Visit to a builder of small machining centres, who sells through dealers.

They need a brushless AC servo motor with a holding brake, position feedback and a toothed-belt pulley. It drives a vertical slide. Volume is 4,000 a year. Dealers change motors on site, so the pulley must come off without marking the shaft, and the feedback unit must come out without opening the motor's main body.

**Rating:** 12 Nm at stall, 2.1 kW at 2,000 rpm, 35 Nm peak. Their amplifier gives 186 V three-phase, 10 A continuous and 30 A peak. Cogging must stay under 0.12 Nm, since it shows on finished surfaces. The control reads 65,536 counts a turn over a serial line.

**Brake:** holds 35 Nm with the power off. The cabinet has 90 V DC for it.

**Shaft loads:** up to 4,400 N across at the belt and 1,300 N along. In normal running the belt pulls 1,600 N, and the bearings should last 20,000 h at 2,000 rpm.

**Fits their machine:**
- pilot 114.3 mm, 3 mm high; four M12 bolts on a 200 mm circle
- shaft end 35 mm (+0.01/0), reaching 79 mm from the mounting face
- 8 mm pitch round-tooth belt, 25 mm wide, on 36 teeth, its middle 58.5 mm in front of the mounting face
- existing cable plugs for MS3102A receptacles 22-22P (power), 20-29P (feedback) and 10SL-3P (brake), all on top

**Room:** 345 mm behind the mounting face and 105 mm in front. The body must stay inside a 195 mm square; connectors and their seats may rise to 135 mm above the shaft. Mass is at most 30 kg with the pulley.

**Surroundings:** up to 40 °C, with coolant and oil splashing the front. IP65.

We have our own machine shop, winding and assembly. Within reach are foundries, forges, press shops, sheet-metal and tube shops, plastics and rubber moulders, extruders, gear cutters, platers, and electronics and optics suppliers.

**Design reasoning**

## What the slide asks of the motor

At 2,000 rpm, 2.1 kW is 2,100 / 209.4 = 10 Nm, so the 12 Nm at stall sizes the winding and the 35 Nm peak sizes the torque path. Thirty-six teeth of 8 mm give a pitch radius of 45.8 mm, so stall torque needs only 262 N of belt force. The 4,400 N across the shaft sizes the shaft, and 20,000 h under the running pull of 1,600 N sizes the front bearing.

## A core that is its own case

The order from the front is pulley, flange, front bearing, brake, stator, rear bearing and encoder. The stator sheets are octagons 170.5 mm across flats, and their painted edges are the motor's outer wall. A 6 mm aluminium case round them would fit the 195 mm square, but it adds about 0.7 kg and a joint that the heat must cross. Four M8 × 170 tie bolts clamp the core between housings, and tubes round two of them align it.

The brake could sit behind the rotor at much the same length. There its magnet and heat would lie beside the encoder, so it goes in front. The price is that a brake change means taking out the rotor and unbolting the stator and middle housing.

## Torque from ferrite

The bore is 104 mm and the core 75 mm long. Stall torque is then a shear of 12 / (2π × 0.052² × 0.075) = 9.4 kPa, within reach of ferrite. Magnets on the rotor's surface could offer each pole at most its own arc, π × 102.8 / 8 = 40 mm. Set like spokes, two magnet faces of 24 mm feed each pole, 48 mm in all. Rare-earth magnets would shorten the core, but the length already fits.

There are 24 slots and twelve coils of 39 turns, four in series per phase. I estimate 1.36 Nm/A hot, so stall takes 12 / 1.36 = 8.8 A. Two 1.06 mm wires in parallel carry that at 5.0 A/mm².

With eight poles the cogging repeats every 15°. The rotor is therefore two rows, half a slot (7.5°) apart. The rod hole lies 3.75° off each pole's middle, and the rear row is the same sheet turned over, so one die serves both. This costs 3.4% of flux.

Hooks on the pole sheets hold the magnets. Eight stainless rods carry the poles between two stainless end plates shrunk on the shaft. Mild steel plates would short the flux from pole to pole.

## Shaft and bearings under the belt

The belt's middle is 77.5 mm in front of the front bearing's middle, and the bearings are 230.5 mm apart. The front one carries 308 / 230.5 = 1.34 times the belt pull. At 1,600 N that is 2,138 N; a 6208 rated at 29.1 kN lasts (29,100 / 2,138)³ million turns, or about 21,000 h. At 4,400 N it lasts about 1,000 h, so that is a limit and not a running load.

The C45 shaft sees 4,400 × 54.5 mm = 240 Nm where it steps down to 35 mm, or 57 MPa nominal. The snap-ring groove, 37.5 mm at its floor, sees 58 MPa, which its sharp corners raise. Between the bearings the shaft bows about 0.04 mm, against an air gap of 0.6 mm.

The front bearing locates the shaft, held by a snap ring, the brake hub and a keeper plate. The 6205 behind floats against a wave washer, which takes up heat growth and the core's height tolerance.

## Holding the slide with the power off

Six springs press a lined disc between an armature and a fixed plate. Each has 2 mm wire, 7 turns and an 8 mm mean diameter, so its rate is 81,500 × 2⁴ / (8 × 8³ × 7) = 45.5 N/mm. Compressed 5 mm, six give 1,360 N. Two faces at a mean radius of 49 mm hold 47 Nm at a friction of 0.35 and 37 Nm at the lining's least, 0.28. That is only 7% over the target.

Three spacers set the 0.3 mm gap and take the armature's torque. The 90 V coil should pull about 2,100 N hot and at 90% voltage, an estimate to be tested. Armature and fixed plate are notched over the mounting screws, so the brake is closed and tried on the bench, then screwed in whole.

## Reading position behind a warm motor

A glass disc straight on the motor shaft would save two bearings. But the shaft's end may stand 0.45 mm out either way, and the reading gap is 0.65 mm. So the encoder has its own spindle and preloaded bearings, driven by a cross-slot coupling with 0.5 mm of end play each side. The disc has 2,048 lines; 32-fold interpolation gives 65,536 counts.

A dealer takes off the cap, unplugs the harnesses and undoes four screws to lift the encoder out. Its foot has slots of 3 mm each way, because a new encoder must be set to the winding's voltage. That needs an instrument on site.

## Gripping a pulley without a key

A key would have play under reversals and mark the shaft. Two pairs of taper rings, pressed by a flange and eight M5 screws, grip the plain shaft at any angle. I estimate 260 Nm of grip, still to be tested. The pulley's teeth are 28 mm wide between rims, for the 25 mm belt.

## What 4,000 a year pays for

The three housings and the bearing carrier are die-cast in A380, with draft for the die and machining on fits, joints, holes and threads. They weigh about 3.5 kg; in iron, at 2.7 times the density, they would add some 6 kg and break the mass limit.

Each motor has 150 stator sheets and 1,200 pole sheets, so both are stamped and interlocked in the die. Cap, bobbin, dust ring and coupling disc are moulded. Shaft, brake hub, pulley and clamp flange are turned from C45. Gaskets and films are die-cut. Bearings, seals, magnets, receptacles, glass and linings are bought.

## Leads and sealing

Three phase leads run from the rear coil ends to the power receptacle, bowed so that it lifts off for soldering and too short to reach the rotor. The earth lead has its own screw in the rear housing. The brake's leads leave through a sleeved 5 mm hole in its magnet body. Thermostat leads pass the rear wall in a grommet and plug into the encoder's board, as does the feedback harness.

A lip seal faces the machine. O-rings close the front joint and the carrier, a foam gasket the cap, nitrile gaskets the receptacles, and sealant and paint the core.

## Putting it together

Front bearing, keeper and brake go into the front housing, then middle housing, wound stator, rear housing and tie bolts. With the brake released, the rotor goes in from the rear: 102.8 mm through a 106 mm bore. The hub's teeth are through the disc 21 mm before home and the bearing's press fit begins at 18 mm, so the teeth are found by hand. Snap ring, seal, carrier, encoder, cap and pulley follow.

## Check against the brief

- Stall 12 Nm, 2.1 kW, 35 Nm peak: to be tested. Estimated currents are 8.8 A hot and 26 A cold, or about 28 A for a hot peak, inside 10 A and 30 A. 2.1 kW on 186 V isn't shown: at 2,000 rpm the winding induces 1.36 × 209.4 / √3 = 164 V between lines hot and 177 V cold. The drop in its resistance and inductance must be worked out, and turns taken off if the total passes 186 V.
- Cogging under 0.12 Nm: estimated 0.07 Nm, to be tested.
- 65,536 counts: by calculation; interpolation to be tested. The serial line is wired, but its protocol must be had from the builder.
- Brake 35 Nm: missed. It holds 37 Nm at least friction only on nominal springs and new linings. Springs 7% weak, or linings worn by 0.35 mm, bring it below 35 Nm, and a slipping brake lets the slide down on whoever reaches beneath it. Every brake is tried, but a trial when new says nothing of wear, so before the motor is sold it must have stronger springs, and a coil that still frees them with worn linings. At least friction 35 Nm takes 1,275 N. For springs 10% weak and 0.3 mm of wear, the six must press with 1,275 / 0.9 + 0.3 × 273 = 1,500 N when new. Worn, they still press with about 1,420 N, and the gap is 0.6 mm. If the pull falls with the square of the gap, the present coil has only some 530 N there; 1,420 N would take 1.6 times its ampere-turns, and so 2.7 times its heat in the same groove. A deeper groove needs a longer magnet body, but the fixed plate ends 1.3 mm short of the middle housing. Springs, gap, coil and the brake's length therefore have to be worked out together, and the release tried with worn linings. The model doesn't have this yet. Release on 90 V with new linings: to be tested. With worn ones it is missed by the same rule: at 0.08 mm of wear the coil pulls 2,100 × (0.3 / 0.38)² = 1,310 N, while the present springs still press with 1,340 N, so the brake would stay shut. Tolerances can open a new brake's gap as far, by 0.02 + 0.04 + 0.01 + 0.02 = 0.09 mm, so they belong in that reckoning.
- 4,400 N across: met for static strength, 58 MPa nominal against a yield point of at least 305 MPa, and 5.9 kN on the front bearing against a static rating of about 18 kN; fatigue at the snap-ring groove is to be tested.
- 1,300 N along: met; pushed rearward, the snap ring's groove sees about 9 MPa of the same 305 and the keeper's four M4 screws take 325 N each, of about 4 kN.
- 20,000 h: not shown. The 21,000 h leave out the rotor's weight, and 35 N more on the front bearing uses up the margin. The weight's share must be worked out, and a higher-rated 6208 chosen if it takes more. Grease life in a warm motor is to be tested.
- Mounting, shaft end, belt and plugs: met, with pilot 114.3 × 3 mm, bolts on 200 mm, shaft 35 mm (+0.01/0) reaching 79 mm, belt middle at 58.5 mm and the three receptacles on top.
- Behind the face 310 mm of 345, in front 94.5 mm of 105, above the shaft 122 mm of 135, body within 175 mm of 195 apart from the connector seats: all met.
- Mass: met, 25.5 kg of 30.
- Encoder service: met, with the encoder to be set afterwards; whether dealers have the instrument must be asked. Pulley service: access is met; a clean release of the taper rings is to be tested.
- IP65, and full load at 40 °C: to be tested.

One more weak spot: the 140 °C thermostat sits on one coil and does not fully protect the others, so the winding's running temperature must be measured.

design.py (build123d, millimetres) builds the pieces and their assembly, and ends with product, the parts list, where each made piece names the folder of its shop programs. Its other words: bodies: what moves as one, the first standing still; joins: how the copies of a body hold; joints: a tree, each at 0 in the pose drawn; after: joints that move first; stops: copies that meet at the end of a range; springs: their two ends; cables: drawn only; order: each copy with the way it comes from, and how far; show: about six seconds of the product at work; stands: false if it is held, hung or bolted down; mounted: what a wall, door or bench holds; part_of: the larger machine; in_place: wound, tied or threaded where it sits; yearly: how many are made in a year; spec: the ratings, loads, sizes and flows of such a product; drives: what moves each axis; tools: tool points with their payload; tolerances: datums, sizes and fits that matter, by piece. Part 1 of 3:

FILE: design.py
"""Brushless AC servo motor, 12 Nm and 2.1 kW at 2,000 rpm, with holding brake, optical encoder and belt pulley.

Round pieces are built about Z, the shaft's axis, at their distance behind the flange face; Y points to the receptacles.
"""
import functools
import math

from build123d import *


# Stations along the shaft
FRONT_END, CORE_START, CORE_END, REAR_END, CAP_END = 82, 116, 191, 259, 310
STACK = CORE_END - CORE_START
SHEET = 0.5
SHEETS = round(STACK / SHEET)
# Half-sheared pegs lock each sheet into the next in the die. The press stacks to height, within half a sheet, not to a count:
# with the faced housings, wave washer and coupling see 0.45 either way at most
PEG_D, PEG_H, CORE_PEG_R, POLE_PEGS = 2, 0.25, 78, [(32, 0), (48, 0)]

# Octagonal body and its castings
BODY, CORE_FLATS, BODY_R = 171, 170.5, 6
BODY_DRAFT, MIDDLE_DRAFT, ROOM_DRAFT, BOSS_DRAFT, FLOOR_R = 0.65, 1.4, 1.2, 2, 1
STOCK, LEAD, BOND = 0.5, 0.5, 0.02  # machining stock, lead-in chamfers, play of a bonded seat
TIE_R, TIE_ANGLE, TIE_HOLE, TIE_SEAT, TIE_LENGTH = 82.5, 22.5, 9, 238, 170
CORNER_R, CORNER_ANGLE = 85, 67.5  # cap screws, in the four corners between the tie bolts
# Tubes round two tie bolts line up sheets and housings: pressed into the middle housing, a slip fit in the rest
DOWEL, DOWEL_BORE, DOWEL_FIT, DOWEL_PLAY, DOWEL_LENGTH, DOWEL_DEPTH, DOWEL_LEAD = 11, 9.1, 0.03, 0.03, 89, 8, 0.2
TAP_DRILL = {2: 1.6, 3: 2.5, 4: 3.3, 5: 4.2, 6: 5, 8: 6.8}
CLEARANCE = {2: 2.2, 3: 3.4, 4: 4.5, 5: 5.5, 6: 6.6}
TAP_RUNOUT = 0.5  # drilled depth past a thread, in diameters

# Flange: 174 square with a 114.3 pilot and four M12 bolts on a 200 circle
FLANGE, FLANGE_T, FLANGE_R, PARTING, PARTING_STEP = 174, 12, 16, 7, 0.5
AXIS_HEIGHT = FLANGE / 2
FLANGE_DRAFT = 2
EDGE_BREAK = 0.3  # on the cut edges of flange, bolt holes and pilot
BOLT_R, BOLT_HOLE, BOLT_PAD, BOLT_PAD_Z, BOLT_SEAT, BOLT_SEAT_Z = 100, 13.5, 29, 16, 20, 17
PILOT, PILOT_H = 114.29, 3
FACE_POCKET, FACE_POCKET_DEPTH = [(41, 83), (41, 76), (76, 41), (83, 41), (83, 62), (62, 83)], 8
EDGE_POCKET, EDGE_POCKET_AT, EDGE_POCKET_DEPTH = (6, 59), (80, -7.5), 4
BOLT_BOSS, PAD_POCKET_R, TIE_CORE, TIE_CORE_Z = 22, 86, 12.5, 61
RIDGE_X, RIDGE_R, RIDGE_H = 32, 5, 1.2
TRAY_W, TRAY_WALL, TRAY_FLOOR = 27, 1.2, 84
BOLT_BLEND, PAD_BLEND = 3, 1.2

# Inside of the front housing
MOUTH, MOUTH_BOSS, MOUTH_BLEND, REGISTER, REGISTER_H = 160, 9, 8, 148, 3
SEAL_D, SEAL_W, SEAL_Z, SEAL_STOP = 62, 7, 4.5, 54
FRONT_BEARING, FRONT_BEARING_Z, FRONT_INNER = (40, 80, 18), 10, 53.5
KEEPER_Z = FRONT_BEARING_Z + FRONT_BEARING[2]
KEEPER_SEAT = KEEPER_Z - 0.2  # the bearing stands proud, so that the keeper clamps it
KEEPER_D, KEEPER_BORE, KEEPER_T, KEEPER_R, KEEPER_SINK = 106, 70, 4, 46.5, 9
HUB_D, HUB_STOP, FACE_RECESS, RIB = 91, 71, (36.5, 51, 3), 4

# Middle and rear housings
NOTCH_W, NOTCH_L, NOTCH_FLOOR, NOTCH_BOSS = 14, 7, 84.5, 13
POCKET_W, POCKET_R = 18, 84.5
ROOM, TIE_BOSS, CORNER_BOSS = 162.5, 8, 10.5
MIDDLE_BORE, MIDDLE_WALL = 138, 5
CORD, GROOVE_W, GROOVE_DEPTH, GROOVE_OFFSET = 1.5, 2, 1.15, 2  # O-ring of the front joint
REAR_WALL, CARRIER_BORE, CARRIER_R, EARTH_ANGLE, REAR_BOSS_Z = 5, 106, 59.5, 67.5, 243
GROMMET_R, GROMMET_D, GROMMET_BORE = 69.5, 7, 2.5

# MS3102A receptacles: station, pad height, pad, flange, screw pitch, thread, its pitch, length, lip, bore, rear shell, hole in the pad
RECEPTACLES = {
    "brake": dict(z=64, y=94, pad=27, flange=25.4, pitch=18.26, thread=15.88, lead=25.4 / 24, length=14.3, lip=13.6, bore=11.6, rear=14, hole=16),
    "power": dict(z=234.5, y=100, pad=43, flange=41.3, pitch=31.75, thread=34.93, lead=25.4 / 18, length=19, lip=32, bore=29.6, rear=31, hole=33),
    "feedback": dict(z=283, y=85.5, pad=38.5, flange=38.1, pitch=29.36, thread=31.75, lead=25.4 / 18, length=19, lip=29.4, bore=26.6, rear=28, hole=32)}
SHELL_FLANGE_T, SHELL_REAR, CUP_L, GASKET, SQUEEZED = 2.4, 7, 5, 1, 0.8
CONTACT_D = {"brake": 1.6, "power": 3.6, "feedback": 1.6}
PIN_COLLAR, PIN_COLLAR_H = 8, 1.5  # round each power pin
# The bow in each power contact's lead: its lowest place, and where it rises
POWER_BOWS = [((6, 60, 235), (-5, 69, 236)), ((-2, 61, 231), (6, 69, 230)), ((-12, 55, 249), (-20, 63, 248)), ((15, 55, 234), (-2, 71, 242))]

# Cap and rating plate
FOAM, FOAM_SQUEEZED, COLLAR_D, SEAL_LAND = 1.5, 1, 9.5, 3  # collars at the screws stop the foam gasket at two thirds
CAP_Z = REAR_END + FOAM_SQUEEZED
CAP_RIM, CAP_RIM_T, CAP_WALL, CAP_DRAFT, CAP_BOSS, CAP_BOSS_H = 169.5, 4.2, 3.5, 1, 11, 2
CAP_OUTLINE = [(78, 25.5), (71.5, 28.5), (71.5, 39), (39, 71.5), (28.5, 71.5), (25.5, 78)]
PLATE, PLATE_T, PLATE_Z, FILM, FILM_T, FILM_Z = (50, 49), 0.2, 162, (64, 60), 0.1, 160.5

# Stator: 24 slots, 12 coils of 39 turns over three slots
BORE, SLOTS, TOOTH, SLOT_MOUTH, SLOT_TOP, SLOT_FLOOR, SLOT_R = 104, 24, 7, 2.5, 53.5, 71, 1.5
LINER_T, LINER_OVER, WEDGE_T, WEDGE_R, WEDGE_LAP = 0.25, 3, 0.35, 0.8, 2.5  # the wedge's legs lap inside the liner
COILS, COIL_SPAN, COIL_NECK, OVERHANG = 12, 45, 4.5, 24
COIL_START = 90 - 180 / SLOTS
COIL_ANGLES = [COIL_START + 360 * k / COILS for k in range(COILS)]
INNER_ENDS, OUTER_ENDS = (56.3, 63.8, 27, 17), (64.3, 71.8, 31, 20)  # radii, half width, half window
PAPER_R, PAPER_W, PAPER_ARC, PAPER_Z = INNER_ENDS[1] + 0.05, 18, 359, 5.5  # between the two rings of coil ends
THERMOSTAT, THERMOSTAT_COIL, THERMOSTAT_CAP, THERMOSTAT_SLEEVE = (7, 14, 4), 3, (0.5, 8), (3, 4, 32)  # cap: wall, height; sleeve: bore, outside, length

# Rotor: eight ferrite spokes between crowned, laminated poles, in two rows
POLES, AIR_GAP, MAGNET_T, MAGNET_IN, MAGNET_OUT, MAGNET_L, MAGNET_PLAY = 8, 0.6, 16, 24, 48, 37, 0.1
HOOK_IN, HOOK_OUT, HOOK_T = 1, 2, 1.2
ROD, ROD_R, ROD_OVER, ROD_FIT, END_PLATE_D, END_PLATE_T = 8, 41, 2, 0.02, 96, 6
# The rod's hole lies off the pole's middle, and the rear row is turned over: the rows stand half a slot apart, and their cogging cancels.
STAGGER, ROW_SHEETS = 180 / SLOTS, SHEETS // 2
PACK_Z = CORE_START - END_PLATE_T
ROD_LENGTH = STACK + 2 * (END_PLATE_T + ROD_OVER)

# Brake
BRAKE_D, BRAKE_BORE, BRAKE_Z, BRAKE_T, BRAKE_R, BRAKE_GAP = 140, 60, 33, 25, 62, 0.3
COIL_GROOVE, COIL_DEPTH, LEAD_HOLE, LEAD_ANGLE, LEAD_Z, LEAD_SLEEVE = (41, 55), 17, 5, 67.5, 47, (3.5, 4.9)
BOBBIN_H, BOBBIN_WALL, BOBBIN_ROOT, BOBBIN_FILLET, BOBBIN_PLAY, POTTING_T = 15.5, 1, 1.25, 0.6, 0.2, 1
GATE_FLAT = 0.6  # a flat on both flanges keeps the gate's vestige off the groove's wall, and lets the resin in
SPRINGS, SPRING_ANGLE, SPRING_D, SPRING_WIRE, SPRING_COILS, SPRING_FREE, SPRING_POCKET, SPRING_DEPTH = 6, 45, 10, 2, 7, 26.3, 10.5, 21
SPACERS, SPACER_ANGLE, SPACER_D, SPACER_BORE, SPACER_EDGE, SPACER_PLAY, SPACER_SEAT = 3, 15, 10, 6.2, 0.3, 0.6, (10.1, 1.5)
MOUNT_SINK = (11, 7)  # armature and fixed plate are notched as wide, so that the brake goes in and out as a tested unit
ARMATURE_T, LINING_T, DISC_T, FIXED_T, DISC_D, LINING_BORE, FIXED_BORE = 7.8, 1.5, 3.8, 4.8, 112, 84, 76
POLE_FACE = BRAKE_Z + BRAKE_T
ARMATURE_Z = POLE_FACE + BRAKE_GAP
DISC_Z = ARMATURE_Z + ARMATURE_T + LINING_T
FIXED_Z = DISC_Z + DISC_T + LINING_T
# The hub's nose centres the disc, and its long teeth are through the disc before the shaft reaches its press fit in the front bearing.
SPLINE_M, SPLINE_TEETH, SPLINE_BACKLASH, SPLINE_Z, HUB_END, HUB_NOSE, HUB_FACE, DISC_LEAD = 1, 56, 0.1, 44, 77, 53.4, 50, 0.8
KEY, KEY_Z, KEY_DEPTH, KEYWAY_TOP = (12, 6, 32), 52, 3.9, 23.2  # DIN 6885-3 A

# Bearing carrier
CARRIER_D, CARRIER_T, CARRIER_HUB, CARRIER_HOLE, CARRIER_RING, CARRIER_LIP = 129, 5, 63, 40, 96, 4.5  # the lip guides the encoder before the coupling meets
REAR_BEARING, REAR_INNER, WAVE_GAP = (25, 52, 15), 33.6, 2
REAR_BEARING_Z = REAR_END - WAVE_GAP - REAR_BEARING[2]
CARRIER_GROOVE = (CARRIER_BORE / 2 - GROOVE_DEPTH, REAR_END - 3.8, REAR_END - 1.8)

# Shaft: a straight end of 35 +0.01/0, 79 from the flange face
SHAFT_D, SHAFT_TIP = 35.005, -79
SEAL_TRACK, FRONT_JOURNAL, REAR_JOURNAL = 39.9, 40.005, 25.005
# The stainless end plates grow more than the shaft and carry all the torque: shrunk on at 180 C, they stay tight in a hot rotor.
SEAT, HUB_FIT, PACK_FIT, COLLAR, NECK, TAIL, SHAFT_END = 42, 0.03, 0.08, 50, 32, 22, 261
RING_GROOVE, RING_T, CENTRE_HOLE = (37.5, 1.85), 1.75, 6  # DIN 471

# Encoder
COUPLING_D, COUPLING_T, COUPLING_PLAY, TONGUE, SLOT_DEPTH = 18, 2, 0.5, 4, 3.5
TONGUE_FIT, TONGUE_SLIT, TONGUE_LEAD, SLOT_LEAD = 0.04, 1.2, 0.8, 0.3
ENCODER_Z = REAR_END + CARRIER_T
ENCODER_FOOT, ENCODER_FOOT_T, ENCODER_D, ENCODER_R, ENCODER_WALL, ENCODER_HUB = 100, 4, 84, 46, 3, 27
ENCODER_TRIM = 3  # slots let the encoder turn so far each way, to set it to the winding's voltage
SMALL_BEARING, SMALL_INNER, SMALL_BEARING_Z, BEARING_LAND = (10, 19, 5), 12.9, 269.5, 1
TABLE_Z = SMALL_BEARING_Z + 2 * SMALL_BEARING[2] + BEARING_LAND
# A parallel beam, within 1 degree each way, throws the disc's lines (pitch 0.077) on the reticle; the gap takes up the scatter of board, sensor and bearings.
INSULATOR_T, DETECTOR_T, SENSOR, RETICLE, READING_GAP = 0.25, 1, (4, 0.9), (5, 0.7), 0.65
DETECTOR_Z = TABLE_Z + INSULATOR_T
SENSOR_Z = DETECTOR_Z + DETECTOR_T
RETICLE_Z = SENSOR_Z + SENSOR[1]
GLASS_Z = RETICLE_Z + RETICLE[1] + READING_GAP
GLASS_D, GLASS_BORE, GLASS_T, GLASS_SEAT, GLASS_PLAY, SPINDLE_END, TRACK_R = 60, 16, 1, 24, 0.05, 287, 25
TAIL_FLAT, GLASS_FLAT = 3.4, 7.4  # from the axis: flats on spindle, hub and glass clock the commutation tracks to the coupling's slot
DUST_D, DUST_WALL, BOARD_Z, BOARD_D, BOARD_T, BOARD_R, BOARD_ANGLE, BOARD_SCREWS = 80, 2, 292, 82, 1.6, 36, 90, 3
LAMP_AT, LAMP_Z, LINK_Y, LINK_PINS, PIN_PITCH, PIN_HOLE = (0, -TRACK_R), 291, -33.6, 5, 2.54, 1
DETECTOR = [(-19, -15), (19, -15), (19, -29), (9, -36.5), (-9, -36.5), (-19, -29)]
DETECTOR_SCREWS, LINK_RELIEF = [(-14, -22), (14, -22)], (18, 6)
FEEDBACK_PLUG, THERMOSTAT_PLUG, PLUG_PITCH, PLUG_HOLE = ((0, 26), 8, 0), ((-27, -4), 2, 90), 2, 0.75  # place, pins, angle

# Pulley: HTD 8M, 36 teeth
TEETH, PULLEY_D, PULLEY_FRONT, PULLEY_BACK = 36, 90.3, -74.5, -42.5
GROOVE_R, TOOTH_DEPTH, TIP_R, TOOTH_ANGLE = 2.6, 3.6, 0.8, 7.5
STAKE_LIP, STAKE_GROOVE = 0.6, 1.4  # the seats' edges are rolled over the rims
RIM_D, RIM_BORE, RIM_SEAT, RIM_T, RIM_KNEE, RIM_FLARE, RIM_FIT = 97, 82, 2, 1.5, 45, 0.7, 0.06
CLAMP_D, CLAMP_FRONT, CLAMP_GAP, CLAMP_R, CLAMP_SCREWS, CLAMP_ANGLE = 72, -89.5, 1.5, 29.5, 8, 22.5
PULLEY_BORE, LOCK_D, LOCK_W, LOCK_PAIRS, LOCK_FLOOR = 35.05, 40, 7, 2, -58  # locking elements 35 x 40


def polar(r, angle):
    return r * math.cos(math.radians(angle)), r * math.sin(math.radians(angle))


def around(r, count, start=0):
    return [polar(r, start + 360 * k / count) for k in range(count)]


def square(pitch):
    return around(pitch / math.sqrt(2), 4, 45)


CONTACTS = {"brake": around(2.4, 3, 90), "power": square(10.2), "feedback": around(8.6, 11, 90) + around(3.9, 6, 90)}
TIES, CORNERS = around(TIE_R, 4, TIE_ANGLE), around(CORNER_R, 4, CORNER_ANGLE)
POCKETS = around(POCKET_R, 4, TIE_ANGLE)
DOWELS, BOLTS, EARTH = TIES[::2], around(BOLT_R, 4, 45), polar(CARRIER_R, EARTH_ANGLE)
KEEPER_SCREWS, MOUNT_SCREWS, CARRIER_SCREWS = around(KEEPER_R, 4, 45), around(BRAKE_R, 4), around(CARRIER_R, 4, 45)
SPRING_SPOTS, SPACER_SPOTS = around(BRAKE_R, SPRINGS, SPRING_ANGLE), around(BRAKE_R, SPACERS, SPACER_ANGLE)
ENCODER_SCREWS, BOARD_SPOTS = around(ENCODER_R, 4), around(BOARD_R, BOARD_SCREWS, BOARD_ANGLE)
CLAMP_SPOTS, ROD_SPOTS = around(CLAMP_R, CLAMP_SCREWS, CLAMP_ANGLE), around(ROD_R, POLES)
CORE_PEGS, GROMMET_AT = around(CORE_PEG_R, 8), polar(GROMMET_R, COIL_ANGLES[THERMOSTAT_COIL])


def level(z):
    return Plane.XY.offset(z)


def facing_front(z):
    """A plane whose holes and extrusions are seen from the pulley; x stays x."""
    return Plane(origin=(0, 0, z), x_dir=(1, 0, 0), z_dir=(0, 0, -1))


def top(y, z):
    """A plane on the motor's upper side; its y points to the pulley."""
    return Plane(origin=(0, y, z), x_dir=(1, 0, 0), z_dir=(0, 1, 0))


def pad_plane(kind, above=0):
    return top(RECEPTACLES[kind]["y"] + above, RECEPTACLES[kind]["z"])


def section(points, radius=0):
    """The half section (r, z) of a round piece."""
    with BuildSketch(Plane.XZ) as sketch:
        with BuildLine():
            Polyline(points, close=True)
        make_face()
        if radius:
            fillet(sketch.vertices(), radius)
    return sketch.sketch


def ring(bore, outside, z0, z1, edge=0):
    """The half section of a ring with chamfered edges."""
    a, b = bore / 2, outside / 2
    if not edge:
        return section([(a, z0), (b, z0), (b, z1), (a, z1)])
    return section([(a, z0 + edge), (a + edge, z0), (b - edge, z0), (b, z0 + edge), (b, z1 - edge), (b - edge, z1), (a + edge, z1), (a, z1 - edge)])


def discs(plane, spots, d):
    with BuildSketch(plane) as sketch:
        with Locations(*spots):
            Circle(d / 2)
    return sketch.sketch


def holes(plane, spots, d, depth, pilot=0, pilot_depth=0):
    """Drilled holes into the plane's face; a tapped or reamed one has a pilot that goes deeper."""
    r, end = (pilot or d) / 2, pilot_depth or depth
    steps = [(d / 2, -depth), (r, -depth)] if pilot else []
    with BuildPart() as tool:
        revolve(section([(0, 0), (d / 2, 0), *steps, (r, -end), (0, -end - r * math.tan(math.radians(20)))]), Axis.Z)
    return [plane * Pos(x, y) * tool.part for x, y in spots]


def tapped(plane, spots, m, depth):
    return holes(plane, spots, m, depth, TAP_DRILL[m], depth + TAP_RUNOUT * m + 1)


def octagon(flats, z):
    with BuildSketch(level(z)) as sketch:
        RegularPolygon(flats / 2, 8, major_radius=False, rotation=22.5)
        fillet(sketch.vertices(), BODY_R)
    return sketch.sketch


def room(flats, z, boss, blend):
    """The inside of a housing: an octagon with the tie bolts' bosses blended into every second corner."""
    with BuildSketch(level(z)) as sketch:
        RegularPolygon(flats / 2, 8, major_radius=False, rotation=22.5)
        with Locations(*TIES):
            Circle(boss, mode=Mode.SUBTRACT)
        fillet(sketch.vertices(), blend)
    return sketch.sketch


def front_mouth(z):
    return room(MOUTH, z, MOUTH_BOSS, MOUTH_BLEND)


def coil_room(z):
    return room(ROOM, z, TIE_BOSS, 4)


def hollow(mouth, depth, draft):
    """A cored room that narrows along Z from its mouth to a rounded floor."""
    with BuildPart() as part:
        extrude(mouth, amount=depth, taper=draft)
        fillet(part.edges().group_by(Axis.Z)[-1 if depth > 0 else 0], FLOOR_R)
    return part.part


def pad(kind, foot, draft=1.5):
    """A receptacle's square pad, from the height foot up to its seat."""
    size = RECEPTACLES[kind]
    height = size["y"] - foot
    grow = height * math.tan(math.radians(draft))
    with BuildPart() as part:
        with BuildSketch(top(foot, size["z"])):
            RectangleRounded(size["pad"] + 2 * grow, size["pad"] + 2 * grow, 3 + grow)
        extrude(amount=height, taper=draft)
    return part.part


def pad_window(kind, depth):
    """Hollows a pad between the bosses of its four screws."""
    size = RECEPTACLES[kind]
    with BuildPart() as part:
        with BuildSketch(pad_plane(kind)) as window:
            Rectangle(size["hole"] + 4, size["pitch"] - 6)
            Rectangle(size["pitch"] - 6, size["hole"] + 4)
            fillet(window.vertices(), 1.8)
        extrude(amount=-depth, taper=1)
    return part.part


# ---------------------------------------------------------------- housings

FRONT_FACE_CUT = [(BOLT_R + FLANGE_R + 2, 0), (PILOT / 2, 0), (PILOT / 2, LEAD - PILOT_H), (PILOT / 2 - LEAD, -PILOT_H)]
SEAL_CUT = [(SEAL_D / 2 + LEAD, -PILOT_H), (SEAL_D / 2, 1 - PILOT_H), (SEAL_D / 2, SEAL_Z), (SEAL_STOP / 2 - 1, SEAL_Z)]
FRONT_BORE_CUT = [(REGISTER / 2 + LEAD, FRONT_END), (REGISTER / 2, FRONT_END - LEAD), (REGISTER / 2, FRONT_END - REGISTER_H - 1),
                  (BRAKE_D / 2 + LEAD, FRONT_END - REGISTER_H - 1), (BRAKE_D / 2 + LEAD, BRAKE_Z + 4), (BRAKE_D / 2, BRAKE_Z + 3), (BRAKE_D / 2, BRAKE_Z),
                  (KEEPER_D / 2 + 1, BRAKE_Z), (KEEPER_D / 2 + 1, KEEPER_SEAT), (FRONT_BEARING[1] / 2 + LEAD, KEEPER_SEAT), (FRONT_BEARING[1] / 2, KEEPER_SEAT - LEAD),
                  (FRONT_BEARING[1] / 2, FRONT_BEARING_Z), (HUB_STOP / 2 - 1, FRONT_BEARING_Z)]
RECESS_MOUTH = (FACE_RECESS[0] - 0.5 - EDGE_BREAK, FACE_RECESS[1] + 0.5 + EDGE_BREAK)
TIE_THREAD, KEEPER_THREAD, MOUNT_THREAD, PAD_THREAD, CORNER_THREAD = 17, 10, 14, 7, 11


def flange_front(z, inset=0):
    """The outlines of the flange in front of its parting line, and of the ridge on its top edge."""
    side = FLANGE - 2 * (PARTING_STEP + inset)
    with BuildSketch(level(z)) as plate:
        RectangleRounded(side, side, FLANGE_R + 1 - inset)
    return plate.sketch, discs(level(z), [(RIDGE_X, AXIS_HEIGHT - PARTING_STEP + RIDGE_H - RIDGE_R)], 2 * (RIDGE_R - inset))


def face_at(part, z):
    """The largest flat face at a station."""
    return part.faces().filter_by(Plane.XY).filter_by_position(Axis.Z, z - 0.01, z + 0.01).sort_by(SortBy.AREA)[-1]


def flange_mouths(part):
    """The mouths of the pockets and holes in the flange's face, outside the pilot."""
    return [wire for wire in face_at(part, 0).inner_wires() if wire.center().length > TIE_R - TIE_CORE]


@functools.cache
def front_casting():
    with BuildPart() as part:
        # flange, drafted both ways from its parting line
        with BuildSketch(level(PARTING)):
            RectangleRounded(FLANGE, FLANGE, FLANGE_R)
        extrude(amount=FLANGE_T - PARTING, taper=3)
        fillet(part.edges().group_by(Axis.Z)[-1], 1)
        for outline in flange_front(PARTING):
            extrude(outline, amount=-PARTING - STOCK, taper=FLANGE_DRAFT)
        extrude(discs(level(-STOCK), [(0, 0)], PILOT + 3 * STOCK), amount=-PILOT_H, taper=4)
        # bolt pads, tied to the body
        with BuildPart(mode=Mode.PRIVATE) as bolt_pad:
            with BuildSketch(level(FLANGE_T)):
                with Locations((BOLT_R - BOLT_PAD / 2, 0)):
                    SlotCenterToCenter(BOLT_PAD, BOLT_PAD)
            extrude(amount=BOLT_PAD_Z - FLANGE_T, taper=12)
            fillet(bolt_pad.edges().group_by(Axis.Z)[-1], 2)
            extrude(discs(level(BOLT_PAD_Z), [(BOLT_R, 0)], BOLT_SEAT + 1), amount=BOLT_SEAT_Z - BOLT_PAD_Z, taper=25)
        with PolarLocations(0, 4, 45):
            add(bolt_pad.part)
        extrude(octagon(BODY, PARTING), amount=FRONT_END + STOCK - PARTING, taper=BODY_DRAFT)
        fillet([edge for edge in part.edges(Select.NEW) if (edge @ 0.5).Z > FLANGE_T + 0.1], BOLT_BLEND)
        # tray and pad of the brake receptacle
        brake_pad, tray_end = pad("brake", TRAY_FLOOR - 1, 3), RECEPTACLES["brake"]["z"] - RECEPTACLES["brake"]["pad"] / 2
        add(brake_pad)
        fillet(part.edges(Select.NEW), PAD_BLEND)
        with BuildSketch(top(TRAY_FLOOR, (PARTING + 1 + tray_end + 4) / 2)):
            Rectangle(TRAY_W + 0.6, tray_end + 3 - PARTING)
        extrude(amount=AXIS_HEIGHT - TRAY_FLOOR, taper=6)
        with BuildSketch(top(AXIS_HEIGHT, (FLANGE_T + tray_end + 6) / 2)):
            RectangleRounded(TRAY_W - 2 * TRAY_WALL, tray_end + 6 - FLANGE_T, 2.5)
        extrude(amount=TRAY_FLOOR - AXIS_HEIGHT, taper=25, mode=Mode.SUBTRACT)
        add(brake_pad)
        # room for the brake, bearing hub, ribs and bosses
        add(hollow(front_mouth(FRONT_END + STOCK), PARTING - FRONT_END - STOCK, ROOM_DRAFT), mode=Mode.SUBTRACT)
        seat = FRONT_BEARING[1] / 2 - STOCK
        revolve(section([(HUB_STOP / 2 - 0.3, PARTING), (HUB_D / 2 + 2.5, PARTING), (HUB_D / 2 + 0.8, PARTING + 1.7), (HUB_D / 2, KEEPER_Z + STOCK),
                         (seat + 0.2, KEEPER_Z + STOCK), (seat - 0.4, FRONT_BEARING_Z + STOCK), (HUB_STOP / 2, FRONT_BEARING_Z + STOCK)]), Axis.Z)
        extrude(discs(level(PARTING), KEEPER_SCREWS, 9.6), amount=KEEPER_Z + STOCK - PARTING, taper=BOSS_DRAFT)
        extrude(discs(level(PARTING), MOUNT_SCREWS, 13.5), amount=BRAKE_Z + STOCK - PARTING, taper=BOSS_DRAFT)
        for start, height in ((HUB_D / 2 - 2, KEEPER_Z - 2), (BRAKE_R, BRAKE_Z + STOCK), (BRAKE_D / 2 - 2, BRAKE_Z + 4)):
            with BuildSketch(level(PARTING)):
                with PolarLocations((start + MOUTH / 2 + 2) / 2, 4):
                    Rectangle(MOUTH / 2 + 2 - start, RIB + 1)
            extrude(amount=height - PARTING, taper=BOSS_DRAFT)
        # cored from the flange side
        inner, outer, floor = FACE_RECESS
        face = -PILOT_H - STOCK
        revolve(section([(inner - 0.5, face), (outer + 0.5, face), (outer, floor - 1), (outer - 1, floor), (inner + 1, floor), (inner, floor - 1)]), Axis.Z, mode=Mode.SUBTRACT)
        revolve(section([(0, face), (SEAL_D / 2 - 0.3, face), (SEAL_D / 2 - 0.8, SEAL_Z - STOCK), (SEAL_STOP / 2 + 0.3, SEAL_Z - STOCK), (SEAL_STOP / 2, PARTING), (0, PARTING)]), Axis.Z, mode=Mode.SUBTRACT)
        with BuildSketch(level(-STOCK)) as pockets:
            with PolarLocations(0, 4):
                Polygon(*FACE_POCKET, align=None)
            with Locations(*BOLTS):
                Circle(BOLT_BOSS / 2, mode=Mode.SUBTRACT)
            fillet(pockets.vertices(), 1.5)
        extrude(amount=FACE_POCKET_DEPTH + STOCK, dir=(0, 0, 1), taper=4, mode=Mode.SUBTRACT)
        with BuildSketch(level(-STOCK)):
            with PolarLocations(0, 4):
                with Locations(EDGE_POCKET_AT):
                    RectangleRounded(*EDGE_POCKET, 2)
        extrude(amount=EDGE_POCKET_DEPTH + STOCK, taper=5, mode=Mode.SUBTRACT)
        extrude(discs(level(BOLT_SEAT_Z), BOLTS, BOLT_HOLE - STOCK), amount=PARTING - BOLT_SEAT_Z, taper=1, mode=Mode.SUBTRACT)
        extrude(discs(level(-STOCK), BOLTS, BOLT_HOLE - STOCK), amount=PARTING + STOCK, taper=1.3, mode=Mode.SUBTRACT)
        extrude(discs(level(FRONT_END + STOCK), TIES, 6.6), amount=TIE_CORE_Z - FRONT_END - STOCK, taper=1.2, mode=Mode.SUBTRACT)
        extrude(discs(level(-STOCK), TIES, TIE_CORE), amount=TIE_CORE_Z + STOCK, taper=1.3, mode=Mode.SUBTRACT)
        with BuildSketch(level(FACE_POCKET_DEPTH)):
            with PolarLocations(PAD_POCKET_R, 4, 45):
                SlotOverall(24, 4.4, rotation=90)
        extrude(amount=BOLT_PAD_Z - 4 - FACE_POCKET_DEPTH, taper=5, mode=Mode.SUBTRACT)
        extrude(discs(level(-STOCK), MOUNT_SCREWS, 7.5), amount=12, taper=3, mode=Mode.SUBTRACT)
        extrude(discs(level(floor), KEEPER_SCREWS, 6), amount=8.5, taper=3, mode=Mode.SUBTRACT)
        extrude(discs(level(BRAKE_Z + STOCK), MOUNT_SCREWS, 4.7), amount=-MOUNT_THREAD - 3, taper=2.2, mode=Mode.SUBTRACT)
        add(pad_window("brake", 17), mode=Mode.SUBTRACT)
    return part.part


def make_front_housing():
    with BuildPart() as part:
        add(front_casting())
        far, face = FRONT_FACE_CUT[0][0], -PILOT_H - 1
        revolve(section([*FRONT_FACE_CUT, *SEAL_CUT, (SEAL_CUT[-1][0], face), (far, face)]), Axis.Z, mode=Mode.SUBTRACT)
        revolve(section([(far, FRONT_END), *FRONT_BORE_CUT, (FRONT_BORE_CUT[-1][0], FRONT_END + 1), (far, FRONT_END + 1)]), Axis.Z, mode=Mode.SUBTRACT)
        extrude(discs(level(0), BOLTS, BOLT_HOLE), amount=BOLT_SEAT_Z, mode=Mode.SUBTRACT)
        add(tapped(level(FRONT_END), TIES, 8, TIE_THREAD), mode=Mode.SUBTRACT)
        add(tapped(level(KEEPER_SEAT), KEEPER_SCREWS, 4, KEEPER_THREAD), mode=Mode.SUBTRACT)
        add(tapped(level(BRAKE_Z), MOUNT_SCREWS, 6, MOUNT_THREAD), mode=Mode.SUBTRACT)
        add(tapped(pad_plane("brake"), square(RECEPTACLES["brake"]["pitch"]), 3, PAD_THREAD), mode=Mode.SUBTRACT)
        # broken edges: pockets and holes in the face, the bolts' seats, the pilot's recess, the flange's rim
        chamfer([edge for wire in flange_mouths(part) for edge in wire.edges()], EDGE_BREAK)
        with Locations(*[(x, y, BOLT_SEAT_Z) for x, y in BOLTS]):
            CounterSinkHole(BOLT_HOLE / 2, BOLT_HOLE / 2 + EDGE_BREAK, BOLT_SEAT_Z, 90)
        inner, outer = RECESS_MOUTH
        revolve(section([(inner, -PILOT_H), (outer, -PILOT_H), (outer - 1, 1 - PILOT_H), (inner + 1, 1 - PILOT_H)]), Axis.Z, mode=Mode.SUBTRACT)
        with BuildPart(mode=Mode.SUBTRACT):
            Box(FLANGE + 2, FLANGE + 2, 2 * EDGE_BREAK, align=(Align.CENTER, Align.CENTER, Align.MIN))
            for outline in flange_front(0, PARTING * math.tan(math.radians(FLANGE_DRAFT)) + EDGE_BREAK):
                extrude(outline, amount=2 * EDGE_BREAK, taper=-45, mode=Mode.SUBTRACT)
    return part.part


SPIGOT = REGISTER - 0.04
MIDDLE_CUT = [(BODY / 2 + 9, FRONT_END), (SPIGOT / 2, FRONT_END), (SPIGOT / 2, FRONT_END - REGISTER_H + LEAD), (SPIGOT / 2 - LEAD, FRONT_END - REGISTER_H),
              (MIDDLE_BORE / 2 - 1, FRONT_END - REGISTER_H)]


@functools.cache
def groove_line():
    """The way of the O-ring: along the front housing's wall and inside its tie bolts."""
    return front_mouth(FRONT_END).face().outer_wire().offset_2d(GROOVE_OFFSET)


@functools.cache
def middle_casting():
    with BuildPart() as part:
        face = FRONT_END - STOCK
        extrude(octagon(BODY, CORE_START + STOCK), amount=face - CORE_START - STOCK, taper=MIDDLE_DRAFT)
        extrude(discs(level(face), [(0, 0)], SPIGOT + 3 * STOCK), amount=-REGISTER_H, taper=4)
        # notches beside the tie bolts
        with BuildSketch(level(face)):
            with PolarLocations(NOTCH_FLOOR + 6, 4, TIE_ANGLE):
                RectangleRounded(12, NOTCH_W, 1.5)
        extrude(amount=NOTCH_L + STOCK, taper=3, mode=Mode.SUBTRACT)
        extrude(discs(level(FRONT_END + NOTCH_L), TIES, NOTCH_BOSS + 0.4), amount=-NOTCH_L - STOCK, taper=3)
        add(hollow(coil_room(CORE_START + STOCK), FRONT_END + MIDDLE_WALL - CORE_START - STOCK, 1.8), mode=Mode.SUBTRACT)
        extrude(discs(level(FRONT_END + MIDDLE_WALL), [(0, 0)], MIDDLE_BORE + 1), amount=-MIDDLE_WALL - REGISTER_H - STOCK, taper=3.5, mode=Mode.SUBTRACT)
        extrude(discs(level(CORE_START + STOCK), TIES, TIE_HOLE - 0.4), amount=face - CORE_START - STOCK, taper=1.6, mode=Mode.SUBTRACT)
    return part.part


def make_middle_housing():
    with BuildPart() as part:
        add(middle_casting())
        far, face = MIDDLE_CUT[0][0], FRONT_END - REGISTER_H - 1
        revolve(section([*MIDDLE_CUT, (MIDDLE_CUT[-1][0], face), (far, face)]), Axis.Z, mode=Mode.SUBTRACT)
        revolve(ring(MIDDLE_BORE, 2 * far, CORE_START, CORE_START + 1), Axis.Z, mode=Mode.SUBTRACT)
        groove = Face(groove_line().offset_2d(GROOVE_W / 2), [groove_line().offset_2d(-GROOVE_W / 2)])
        extrude(groove, amount=GROOVE_DEPTH, dir=(0, 0, 1), mode=Mode.SUBTRACT)
        extrude(discs(level(FRONT_END), TIES, TIE_HOLE), amount=CORE_START - FRONT_END, mode=Mode.SUBTRACT)
        add(holes(level(CORE_START), DOWELS, DOWEL, DOWEL_DEPTH, DOWEL - 0.2, DOWEL_DEPTH + 2), mode=Mode.SUBTRACT)
    return part.part


REAR_BORE_CUT = [(CARRIER_BORE / 2 + LEAD, REAR_END), (CARRIER_BORE / 2, REAR_END - 1), (CARRIER_BORE / 2, REAR_BOSS_Z - 1)]


@functools.cache
def rear_casting():
    with BuildPart() as part:
        face, back, wall = CORE_END - STOCK, REAR_END + STOCK, REAR_END - REAR_WALL
        extrude(octagon(BODY, face), amount=back - face, taper=BODY_DRAFT)
        add(pad("power", BODY / 2 - 2))
        fillet(part.edges(Select.NEW), PAD_BLEND)
        add(hollow(coil_room(face), wall - face, ROOM_DRAFT), mode=Mode.SUBTRACT)
        # walls round the pockets of the tie bolts' heads
        with BuildPart(mode=Mode.PRIVATE) as walls:
            extrude(discs(level(wall), POCKETS, POCKET_W + 9), amount=TIE_SEAT - 5 - wall, taper=BOSS_DRAFT)
            extrude(discs(level(wall), CORNERS, CORNER_BOSS), amount=REAR_BOSS_Z - 1 - wall, taper=3)
            extrude(octagon(ROOM + 2, face), amount=back - face, mode=Mode.INTERSECT)
        add(walls.part)
        with BuildSketch(level(back)):
            with PolarLocations(POCKET_R + POCKET_W / 2, 4, TIE_ANGLE):
                SlotCenterToCenter(POCKET_W, POCKET_W + 0.6)
        extrude(amount=TIE_SEAT - back, taper=1.5, mode=Mode.SUBTRACT)
        extrude(discs(level(wall), CARRIER_SCREWS, 10.5), amount=REAR_BOSS_Z - wall, taper=3)
        extrude(discs(level(wall), [EARTH], 9.5), amount=REAR_BOSS_Z - wall, taper=3)
        extrude(discs(level(back), [(0, 0)], CARRIER_BORE - 0.6), amount=wall - back, taper=4, mode=Mode.SUBTRACT)
        extrude(discs(level(face), TIES, TIE_HOLE - 0.4), amount=TIE_SEAT - face, taper=1.4, mode=Mode.SUBTRACT)
        extrude(discs(level(back), CORNERS + CARRIER_SCREWS, 4), amount=-CORNER_THREAD - 1, taper=2.6, mode=Mode.SUBTRACT)
        add(pad_window("power", 28), mode=Mode.SUBTRACT)
    return part.part


def make_rear_housing():
    with BuildPart() as part:
        add(rear_casting())
        far = BODY / 2 + 9
        revolve(ring(CARRIER_BORE, 2 * far, CORE_END - 1, CORE_END), Axis.Z, mode=Mode.SUBTRACT)
        revolve(section([(far, REAR_END), *REAR_BORE_CUT, (0, REAR_BORE_CUT[-1][1]), (0, REAR_END + 1), (far, REAR_END + 1)]), Axis.Z, mode=Mode.SUBTRACT)
        extrude(discs(level(CORE_END), TIES, TIE_HOLE), amount=TIE_SEAT - CORE_END, mode=Mode.SUBTRACT)
        add(holes(facing_front(CORE_END), [(x, -y) for x, y in DOWELS], DOWEL, DOWEL_DEPTH, DOWEL - 0.2, DOWEL_DEPTH + 2), mode=Mode.SUBTRACT)
        add(tapped(level(REAR_END), CORNERS, 5, CORNER_THREAD), mode=Mode.SUBTRACT)
        extrude(discs(level(REAR_END), CARRIER_SCREWS, 5), amount=REAR_BOSS_Z - REAR_END, mode=Mode.SUBTRACT)
        extrude(discs(level(REAR_END), [EARTH], 4), amount=REAR_BOSS_Z - REAR_END, mode=Mode.SUBTRACT)
        extrude(discs(level(REAR_END), [GROMMET_AT], GROMMET_D), amount=-REAR_WALL, mode=Mode.SUBTRACT)
        add(tapped(pad_plane("power"), square(RECEPTACLES["power"]["pitch"]), 3, PAD_THREAD), mode=Mode.SUBTRACT)
    return part.part


CARRIER_FIT, CARRIER_FRONT, CARRIER_NOSE = CARRIER_BORE - 0.04, REAR_END - REAR_WALL - 2, REAR_BEARING_Z - 1
CARRIER_OUTER_CUT = [(CARRIER_D / 2 + 1, REAR_END), (CARRIER_FIT / 2, REAR_END), (CARRIER_FIT / 2, CARRIER_FRONT + 1), (CARRIER_FIT / 2 - LEAD, CARRIER_FRONT - STOCK)]
REAR_SEAT = (REAR_BEARING[1] + 0.02) / 2  # the outer ring slides against the wave washer
CARRIER_BORE_CUT = [(REAR_SEAT + LEAD, CARRIER_NOSE), (REAR_SEAT, CARRIER_NOSE + LEAD), (REAR_SEAT, REAR_END), (CARRIER_HOLE / 2 - 1, REAR_END)]
CARRIER_BACK_CUT = [(ENCODER_FOOT / 2 + LEAD, ENCODER_Z + CARRIER_LIP), (ENCODER_FOOT / 2, ENCODER_Z + CARRIER_LIP - LEAD), (ENCODER_FOOT / 2, ENCODER_Z), (CARRIER_HOLE / 2 - 1, ENCODER_Z)]
ENCODER_THREAD = 7.5


@functools.cache
def carrier_casting():
    with BuildPart() as part:
        front, lip, seat = REAR_END - STOCK, ENCODER_Z + CARRIER_LIP, REAR_BEARING[1] / 2
        revolve(section([(CARRIER_HOLE / 2, front), (seat - 0.9, front), (seat - 0.3, CARRIER_NOSE), (CARRIER_HUB / 2, CARRIER_NOSE), (CARRIER_HUB / 2 + 0.7, REAR_END - 1),
                         (CARRIER_HUB / 2 + 1.7, REAR_END), (CARRIER_RING / 2 - 1.4, REAR_END), (CARRIER_RING / 2 - 0.4, REAR_END - 1), (CARRIER_RING / 2, CARRIER_FRONT),
                         (CARRIER_BORE / 2 + 0.3, CARRIER_FRONT), (CARRIER_BORE / 2 + 0.7, front), (CARRIER_D / 2, front), (CARRIER_D / 2 - 0.3, ENCODER_Z),
                         (ENCODER_FOOT / 2 + 3.5, ENCODER_Z), (ENCODER_FOOT / 2 + 3, lip), (ENCODER_FOOT / 2 - 0.3, lip), (ENCODER_FOOT / 2 - 0.7, ENCODER_Z + STOCK),
                         (CARRIER_HOLE / 2 + 0.5, ENCODER_Z + STOCK)]), Axis.Z)
        extrude(discs(level(REAR_END), ENCODER_SCREWS, 8), amount=CARRIER_FRONT - REAR_END, taper=4)
    return part.part


def make_bearing_carrier():
    with BuildPart() as part:
        add(carrier_casting())
        for cut, z in ((CARRIER_OUTER_CUT, CARRIER_FRONT - STOCK), (CARRIER_BORE_CUT, CARRIER_NOSE), (CARRIER_BACK_CUT, ENCODER_Z + CARRIER_LIP)):
            corner = cut[0][0] if cut is CARRIER_OUTER_CUT else cut[-1][0]
            revolve(section([*cut, (corner, z)]), Axis.Z, mode=Mode.SUBTRACT)
        revolve(ring(2 * CARRIER_GROOVE[0], CARRIER_BORE, *CARRIER_GROOVE[1:]), Axis.Z, mode=Mode.SUBTRACT)
        extrude(discs(level(REAR_END), CARRIER_SCREWS, CLEARANCE[5]), amount=CARRIER_T, mode=Mode.SUBTRACT)
        add(tapped(level(ENCODER_Z), ENCODER_SCREWS, 3, ENCODER_THREAD), mode=Mode.SUBTRACT)
    return part.part


def make_bearing_keeper():
    with BuildPart() as part:
        revolve(ring(KEEPER_BORE, KEEPER_D, 0, KEEPER_T), Axis.Z)
        with Locations(*[(x, y, KEEPER_T) for x, y in KEEPER_SCREWS]):
            CounterSinkHole(CLEARANCE[4] / 2, KEEPER_SINK / 2, counter_sink_angle=90)
    return part.part


# ---------------------------------------------------------------- stator

def slot_side(r, inset=0):
    """Half the width of a slot between parallel teeth."""
    half = math.pi / SLOTS
    return r * math.tan(half) - (TOOTH / 2 + inset) / math.cos(half)


def slot_room(start, inset):
    """A slot from the radius start to its floor, less an even inset."""
    floor = SLOT_FLOOR - inset
    with BuildSketch() as sketch:
        Polygon((start, -slot_side(start, inset)), (floor, -slot_side(floor, inset)), (floor, slot_side(floor, inset)), (start, slot_side(start, inset)), align=None)
        fillet(sketch.vertices().group_by(Axis.X)[-1], SLOT_R - inset)
    return sketch.sketch


def make_stator_sheet():
    with BuildPart() as part:
        with BuildSketch():
            add(octagon(CORE_FLATS, 0))
            Circle(BORE / 2, mode=Mode.SUBTRACT)
            with PolarLocations(0, SLOTS):
                add(slot_room(SLOT_TOP, 0), mode=Mode.SUBTRACT)
            with PolarLocations(BORE / 2, SLOTS):
                Rectangle(4, SLOT_MOUTH, mode=Mode.SUBTRACT)
            with Locations(*TIES):
                Circle(TIE_HOLE / 2, mode=Mode.SUBTRACT)
            with Locations(*DOWELS):
                Circle((DOWEL + DOWEL_PLAY) / 2, mode=Mode.SUBTRACT)
        extrude(amount=SHEET)
        extrude(discs(level(SHEET), CORE_PEGS, PEG_D), amount=PEG_H)
        extrude(discs(level(0), CORE_PEGS, PEG_D), amount=PEG_H, mode=Mode.SUBTRACT)
    return part.part


WEDGE_END, SLOT_LENGTH = SLOT_TOP + WEDGE_LAP, STACK + 2 * LINER_OVER


def wedge_room(inset):
    """The top of a lined slot as far as the wedge's legs reach, less an even inset."""
    start, side = SLOT_TOP + inset, LINER_T + inset
    with BuildSketch() as sketch:
        Polygon((start, -slot_side(start, side)), (WEDGE_END, -slot_side(WEDGE_END, side)), (WEDGE_END, slot_side(WEDGE_END, side)), (start, slot_side(start, side)), align=None)
        fillet(sketch.vertices().group_by(Axis.X)[0], WEDGE_R - inset)
    return sketch.sketch


def make_slot_liner():
    with BuildPart() as part:
        extrude(slot_room(SLOT_TOP, 0), amount=SLOT_LENGTH)
        extrude(slot_room(SLOT_TOP, LINER_T), amount=SLOT_LENGTH, mode=Mode.SUBTRACT)
    return part.part


def make_slot_wedge():
    with BuildPart() as part:
        extrude(wedge_room(0), amount=SLOT_LENGTH)
        extrude(wedge_room(WEDGE_T), amount=SLOT_LENGTH, mode=Mode.SUBTRACT)
    return part.part


def coil(inner, outer, half, window):
    """Two sides in their slots, and an arch of end turns at each end of the core; the bundle of turns is one solid"""
    with BuildPart() as part:
        revolve(section([(inner, -OVERHANG), (outer, -OVERHANG), (outer, STACK + OVERHANG), (inner, STACK + OVERHANG)], 3), Axis.Z)
        with BuildSketch(Plane.YZ):
            with Locations((0, STACK / 2)):
                RectangleRounded(2 * half, STACK + 2 * OVERHANG + 1, 17)
                RectangleRounded(2 * window, STACK + 2 * COIL_NECK + 2, 2, mode=Mode.SUBTRACT)
                Rectangle(2 * half + 2, STACK + 2 * COIL_NECK - 2, mode=Mode.SUBTRACT)
        extrude(amount=outer + 1, mode=Mode.INTERSECT)
        with BuildSketch(level(-COIL_NECK)):
            with PolarLocations(0, 2, -COIL_SPAN / 2, 2 * COIL_SPAN):
                add(slot_room(WEDGE_END, LINER_T) + wedge_room(WEDGE_T))
        extrude(amount=STACK + 2 * COIL_NECK)
    return part.part


def make_phase_paper():
    with BuildPart() as part:
        revolve(ring(2 * PAPER_R, 2 * (PAPER_R + LINER_T), 0, PAPER_W), Axis.Z, PAPER_ARC)
    return part.part


def make_inner_coil():
    return coil(*INNER_ENDS)


def make_outer_coil():
    return coil(*OUTER_ENDS)


DOWEL_TIGHT, DOWEL_LOOSE = (DOWEL + DOWEL_FIT) / 2, (DOWEL - DOWEL_PLAY) / 2
DOWEL_OUTLINE = [(DOWEL_TIGHT - DOWEL_LEAD, 0), (DOWEL_TIGHT, LEAD), (DOWEL_TIGHT, DOWEL_DEPTH - 2), (DOWEL_LOOSE, DOWEL_DEPTH - 1.5),
                 (DOWEL_LOOSE, DOWEL_LENGTH - LEAD), (DOWEL_LOOSE - DOWEL_LEAD, DOWEL_LENGTH)]


def make_dowel_tube():
    with BuildPart() as part:
        revolve(section([(DOWEL_BORE / 2, 0), *DOWEL_OUTLINE, (DOWEL_BORE / 2, DOWEL_LENGTH)]), Axis.Z)
    return part.part


def make_thermostat():
    with BuildPart() as part:
        with BuildSketch():
            RectangleRounded(*THERMOSTAT[:2], 1.5)
        extrude(amount=THERMOSTAT[2])
    return part.part


def make_thermostat_cap():
    """With the sleeve on the leads, it parts the encoder's circuit from the winding by reinforced insulation."""
    wall, height = THERMOSTAT_CAP
    with BuildPart() as part:
        with BuildSketch():
            RectangleRounded(THERMOSTAT[0] + 2 * wall, THERMOSTAT[1] + 2 * wall, 1.5 + wall)
        extrude(amount=height)
        with BuildSketch(level(wall)):
            RectangleRounded(*THERMOSTAT[:2], 1.5)
        extrude(amount=height, mode=Mode.SUBTRACT)
    return part.part


# ---------------------------------------------------------------- rotor

RING_Z = FRONT_BEARING_Z - RING_GROOVE[1]
HUB_SEAT_Z, PACK_END = KEEPER_Z + 1, CORE_END + END_PLATE_T + 2
# diameter, end and lead-in of each step, from the collar outward
SHAFT_FRONT = [(SEAT + HUB_FIT, HUB_SEAT_Z, LEAD), (FRONT_JOURNAL, RING_Z, 0), (SEAL_TRACK, -PILOT_H - 1, 1.5), (SHAFT_D, SHAFT_TIP, 1)]
SHAFT_REAR = [(SEAT + PACK_FIT, PACK_END, 1), (NECK, REAR_BEARING_Z, LEAD), (REAR_JOURNAL, REAR_BEARING_Z + REAR_BEARING[2], LEAD), (TAIL, SHAFT_END, LEAD)]


def shaft_steps(steps, start):
    """The outline (r, z) from one end of the collar to that end of the shaft."""
    way = math.copysign(1, steps[0][1] - start)
    points = [(COLLAR / 2, start - way * LEAD), (COLLAR / 2 - LEAD, start)]
    for d, end, lead in steps:
        points += [(d / 2, start), (d / 2, end - way * lead)] + [(d / 2 - lead * 0.6, end)] * bool(lead)
        start = end
    return points

def make_shaft():
    with BuildPart() as part:
        centre = CENTRE_HOLE / 2 / math.tan(math.radians(30))
        revolve(section([(0, SHAFT_TIP + centre), (CENTRE_HOLE / 2, SHAFT_TIP), *shaft_steps(SHAFT_FRONT, HUB_END)[::-1], *shaft_steps(SHAFT_REAR, PACK_Z),
                         (CENTRE_HOLE / 2, SHAFT_END), (0, SHAFT_END - centre)]), Axis.Z)
        revolve(ring(RING_GROOVE[0], COLLAR, RING_Z, FRONT_BEARING_Z), Axis.Z, mode=Mode.SUBTRACT)
        with BuildSketch(top(SEAT / 2 - KEY_DEPTH, KEY_Z)):
            SlotOverall(KEY[2], KEY[0], rotation=90)
        extrude(amount=KEY[1], mode=Mode.SUBTRACT)
        with BuildSketch(level(SHAFT_END)):
            Rectangle(COLLAR, TONGUE)
        extrude(amount=-SLOT_DEPTH, mode=Mode.SUBTRACT)
    return part.part


def pole_outline():
    def beside_magnet(along, across):
        return tuple(Vector(along, across).rotate(Axis.Z, -180 / POLES))[:2]

    side, low, high = MAGNET_T / 2 + MAGNET_PLAY, MAGNET_IN - MAGNET_PLAY, MAGNET_OUT + MAGNET_PLAY
    flank = [beside_magnet(*p) for p in ((low - HOOK_T, side - HOOK_IN), (low, side - HOOK_IN), (low, side), (high, side), (high, side - HOOK_OUT), (high + HOOK_T, side - HOOK_OUT))]
    other = [(x, -y) for x, y in flank]
    with BuildSketch() as sketch:
        with BuildLine():
            Polyline(*other[::-1], *flank)
            ThreePointArc(flank[-1], (BORE / 2 - AIR_GAP, 0), other[-1])
        make_face()
        with Locations(polar(ROD_R, STAGGER / 2)):
            Circle((ROD + 0.1) / 2, mode=Mode.SUBTRACT)
    return sketch.sketch


def make_pole_sheet():
    with BuildPart() as part:
        extrude(pole_outline(), amount=SHEET, dir=(0, 0, 1))
        extrude(discs(level(SHEET), POLE_PEGS, PEG_D), amount=PEG_H)
        extrude(discs(level(0), POLE_PEGS, PEG_D), amount=PEG_H, mode=Mode.SUBTRACT)
    return part.part


def make_pole_end_sheet():
    """It ends a pack: holes take the last pegs."""
    with BuildPart() as part:
        extrude(pole_outline(), amount=SHEET, dir=(0, 0, 1))
        extrude(discs(level(0), POLE_PEGS, PEG_D), amount=SHEET, mode=Mode.SUBTRACT)
    return part.part


def make_magnet():
    with BuildPart() as part:
        with BuildSketch():
            with Locations(((MAGNET_IN + MAGNET_OUT) / 2, 0)):
                Rectangle(MAGNET_OUT - MAGNET_IN, MAGNET_T)
        extrude(amount=MAGNET_L)
        chamfer(part.edges().filter_by(Axis.Z, reverse=True), 0.3)
    return part.part


def make_rotor_rod():
    with BuildPart() as part:
        Cylinder((ROD + ROD_FIT) / 2, ROD_LENGTH, align=(Align.CENTER, Align.CENTER, Align.MIN))
        chamfer(part.edges().filter_by(GeomType.CIRCLE), LEAD)
    return part.part


def make_end_plate():
    with BuildPart() as part:
        revolve(ring(SEAT, END_PLATE_D, 0, END_PLATE_T), Axis.Z)
        chamfer(part.edges().group_by(Axis.Z)[0].sort_by(SortBy.LENGTH)[0], LEAD)
        extrude(discs(level(0), ROD_SPOTS, ROD), amount=END_PLATE_T, mode=Mode.SUBTRACT)
    return part.part


# ---------------------------------------------------------------- brake

BRAKE_FIT, SPACER_THREAD, SPACER_Z = BRAKE_D - 0.05, 12, POLE_FACE - SPACER_SEAT[1]
SPACER_LENGTH, BOBBIN_Z, COIL_OUT = FIXED_Z - SPACER_Z, POLE_FACE - COIL_DEPTH, COIL_GROOVE[1] - POTTING_T
SPACER_LAND = (SPACER_D + SPACER_BORE) / 4
LEAD_PLANE = Plane(origin=(*polar(BRAKE_D / 2, LEAD_ANGLE), LEAD_Z), z_dir=(*polar(1, LEAD_ANGLE), 0))


def make_magnet_body():
    with BuildPart() as part:
        revolve(ring(BRAKE_BORE, BRAKE_FIT, BRAKE_Z, POLE_FACE, LEAD), Axis.Z)
        revolve(ring(2 * COIL_GROOVE[0], 2 * COIL_GROOVE[1], POLE_FACE - COIL_DEPTH, POLE_FACE), Axis.Z, mode=Mode.SUBTRACT)
        extrude(discs(level(POLE_FACE), SPRING_SPOTS, SPRING_POCKET), amount=-SPRING_DEPTH, mode=Mode.SUBTRACT)
        with Locations(*[(x, y, POLE_FACE) for x, y in MOUNT_SCREWS]):
            CounterBoreHole(CLEARANCE[6] / 2, MOUNT_SINK[0] / 2, MOUNT_SINK[1])
        add(tapped(level(POLE_FACE), SPACER_SPOTS, 6, SPACER_THREAD), mode=Mode.SUBTRACT)
        extrude(discs(level(POLE_FACE), SPACER_SPOTS, SPACER_SEAT[0]), amount=-SPACER_SEAT[1], mode=Mode.SUBTRACT)
        extrude(discs(LEAD_PLANE, [(0, 0)], LEAD_HOLE), amount=COIL_GROOVE[1] - BRAKE_D / 2 - 2, mode=Mode.SUBTRACT)
    return part.part


BOBBIN_IN, BOBBIN_OUT, BOBBIN_END = COIL_GROOVE[0] + BOBBIN_PLAY, COIL_GROOVE[1] - BOBBIN_PLAY, BOBBIN_Z + BOBBIN_H
BOBBIN_DRAFT = 0.15
BARREL = BOBBIN_IN + BOBBIN_DRAFT + BOBBIN_WALL
WINDOW = [(BOBBIN_OUT, BOBBIN_Z + BOBBIN_WALL), (BARREL, BOBBIN_Z + BOBBIN_ROOT, BOBBIN_FILLET),
          (BARREL, BOBBIN_END - BOBBIN_ROOT, BOBBIN_FILLET), (BOBBIN_OUT, BOBBIN_END - BOBBIN_WALL)]


def blended(corners):
    """A half section (r, z) in which each corner with a third size is rounded by that radius; the arc is drawn as three chords"""
    points, outline = [Vector(corner[:2]) for corner in corners], []
    for k, (_, _, *radius) in enumerate(corners):
        if not radius:
            outline.append(points[k])
            continue
        back, on = ((points[(k + step) % len(points)] - points[k]).normalized() for step in (-1, 1))
        leg = radius[0] / math.tan(math.radians(back.get_angle(on) / 2))
        arc = Edge.make_tangent_arc(points[k] + back * leg, -back, points[k] + on * leg)
        outline += arc.positions([0, 1 / 3, 2 / 3, 1])
    return section(outline)


def make_bobbin():
    with BuildPart() as part:
        outside = BOBBIN_FILLET + BOBBIN_WALL
        revolve(blended([(BOBBIN_IN + BOBBIN_DRAFT, BOBBIN_Z, outside), (BOBBIN_OUT, BOBBIN_Z), *WINDOW, (BOBBIN_OUT, BOBBIN_END), (BOBBIN_IN, BOBBIN_END, outside)]), Axis.Z)
        with Locations((BOBBIN_OUT - GATE_FLAT, 0, BOBBIN_Z)):
            Box(2 * GATE_FLAT, BOBBIN_OUT, BOBBIN_H, align=(Align.MIN, Align.CENTER, Align.MIN), mode=Mode.SUBTRACT)
    return part.part


def make_brake_coil():
    with BuildPart() as part:
        revolve(blended(WINDOW), Axis.Z)
        revolve(ring(2 * COIL_OUT, BRAKE_D, BOBBIN_Z, BOBBIN_END), Axis.Z, mode=Mode.SUBTRACT)
    return part.part


def make_lead_sleeve():
    return sleeve(*LEAD_SLEEVE, BRAKE_D / 2 - COIL_OUT)


def make_potting():
    """It fills the groove round the coil and over the bobbin."""
    with BuildPart() as part:
        revolve(ring(2 * COIL_GROOVE[0], 2 * COIL_GROOVE[1], BOBBIN_END, BOBBIN_END + POTTING_T), Axis.Z)
        revolve(ring(2 * COIL_OUT, 2 * COIL_GROOVE[1], BOBBIN_Z, BOBBIN_END), Axis.Z)
        add(make_bobbin(), mode=Mode.SUBTRACT)
        extrude(discs(LEAD_PLANE, [(0, 0)], LEAD_HOLE), amount=COIL_OUT - 1 - BRAKE_D / 2, mode=Mode.SUBTRACT)
    return part.part


def make_brake_spring():
    with BuildPart() as part:
        revolve(ring(SPRING_D - 2 * SPRING_WIRE, SPRING_D, 0, SPRING_DEPTH + BRAKE_GAP), Axis.Z)
    return part.part


def make_spacer():
    with BuildPart() as part:
        revolve(ring(SPACER_BORE, SPACER_D, 0, SPACER_LENGTH), Axis.Z)
        chamfer([e for e in part.edges().filter_by(GeomType.CIRCLE) if e.radius > SPACER_BORE / 2 + 1], SPACER_EDGE)
    return part.part


def screw_notches():
    """The way of the mounting screws and their driver."""
    with BuildSketch() as sketch:
        with PolarLocations(BRAKE_R + MOUNT_SINK[0], len(MOUNT_SCREWS)):
            SlotCenterToCenter(2 * MOUNT_SINK[0], MOUNT_SINK[0])
    return sketch.sketch
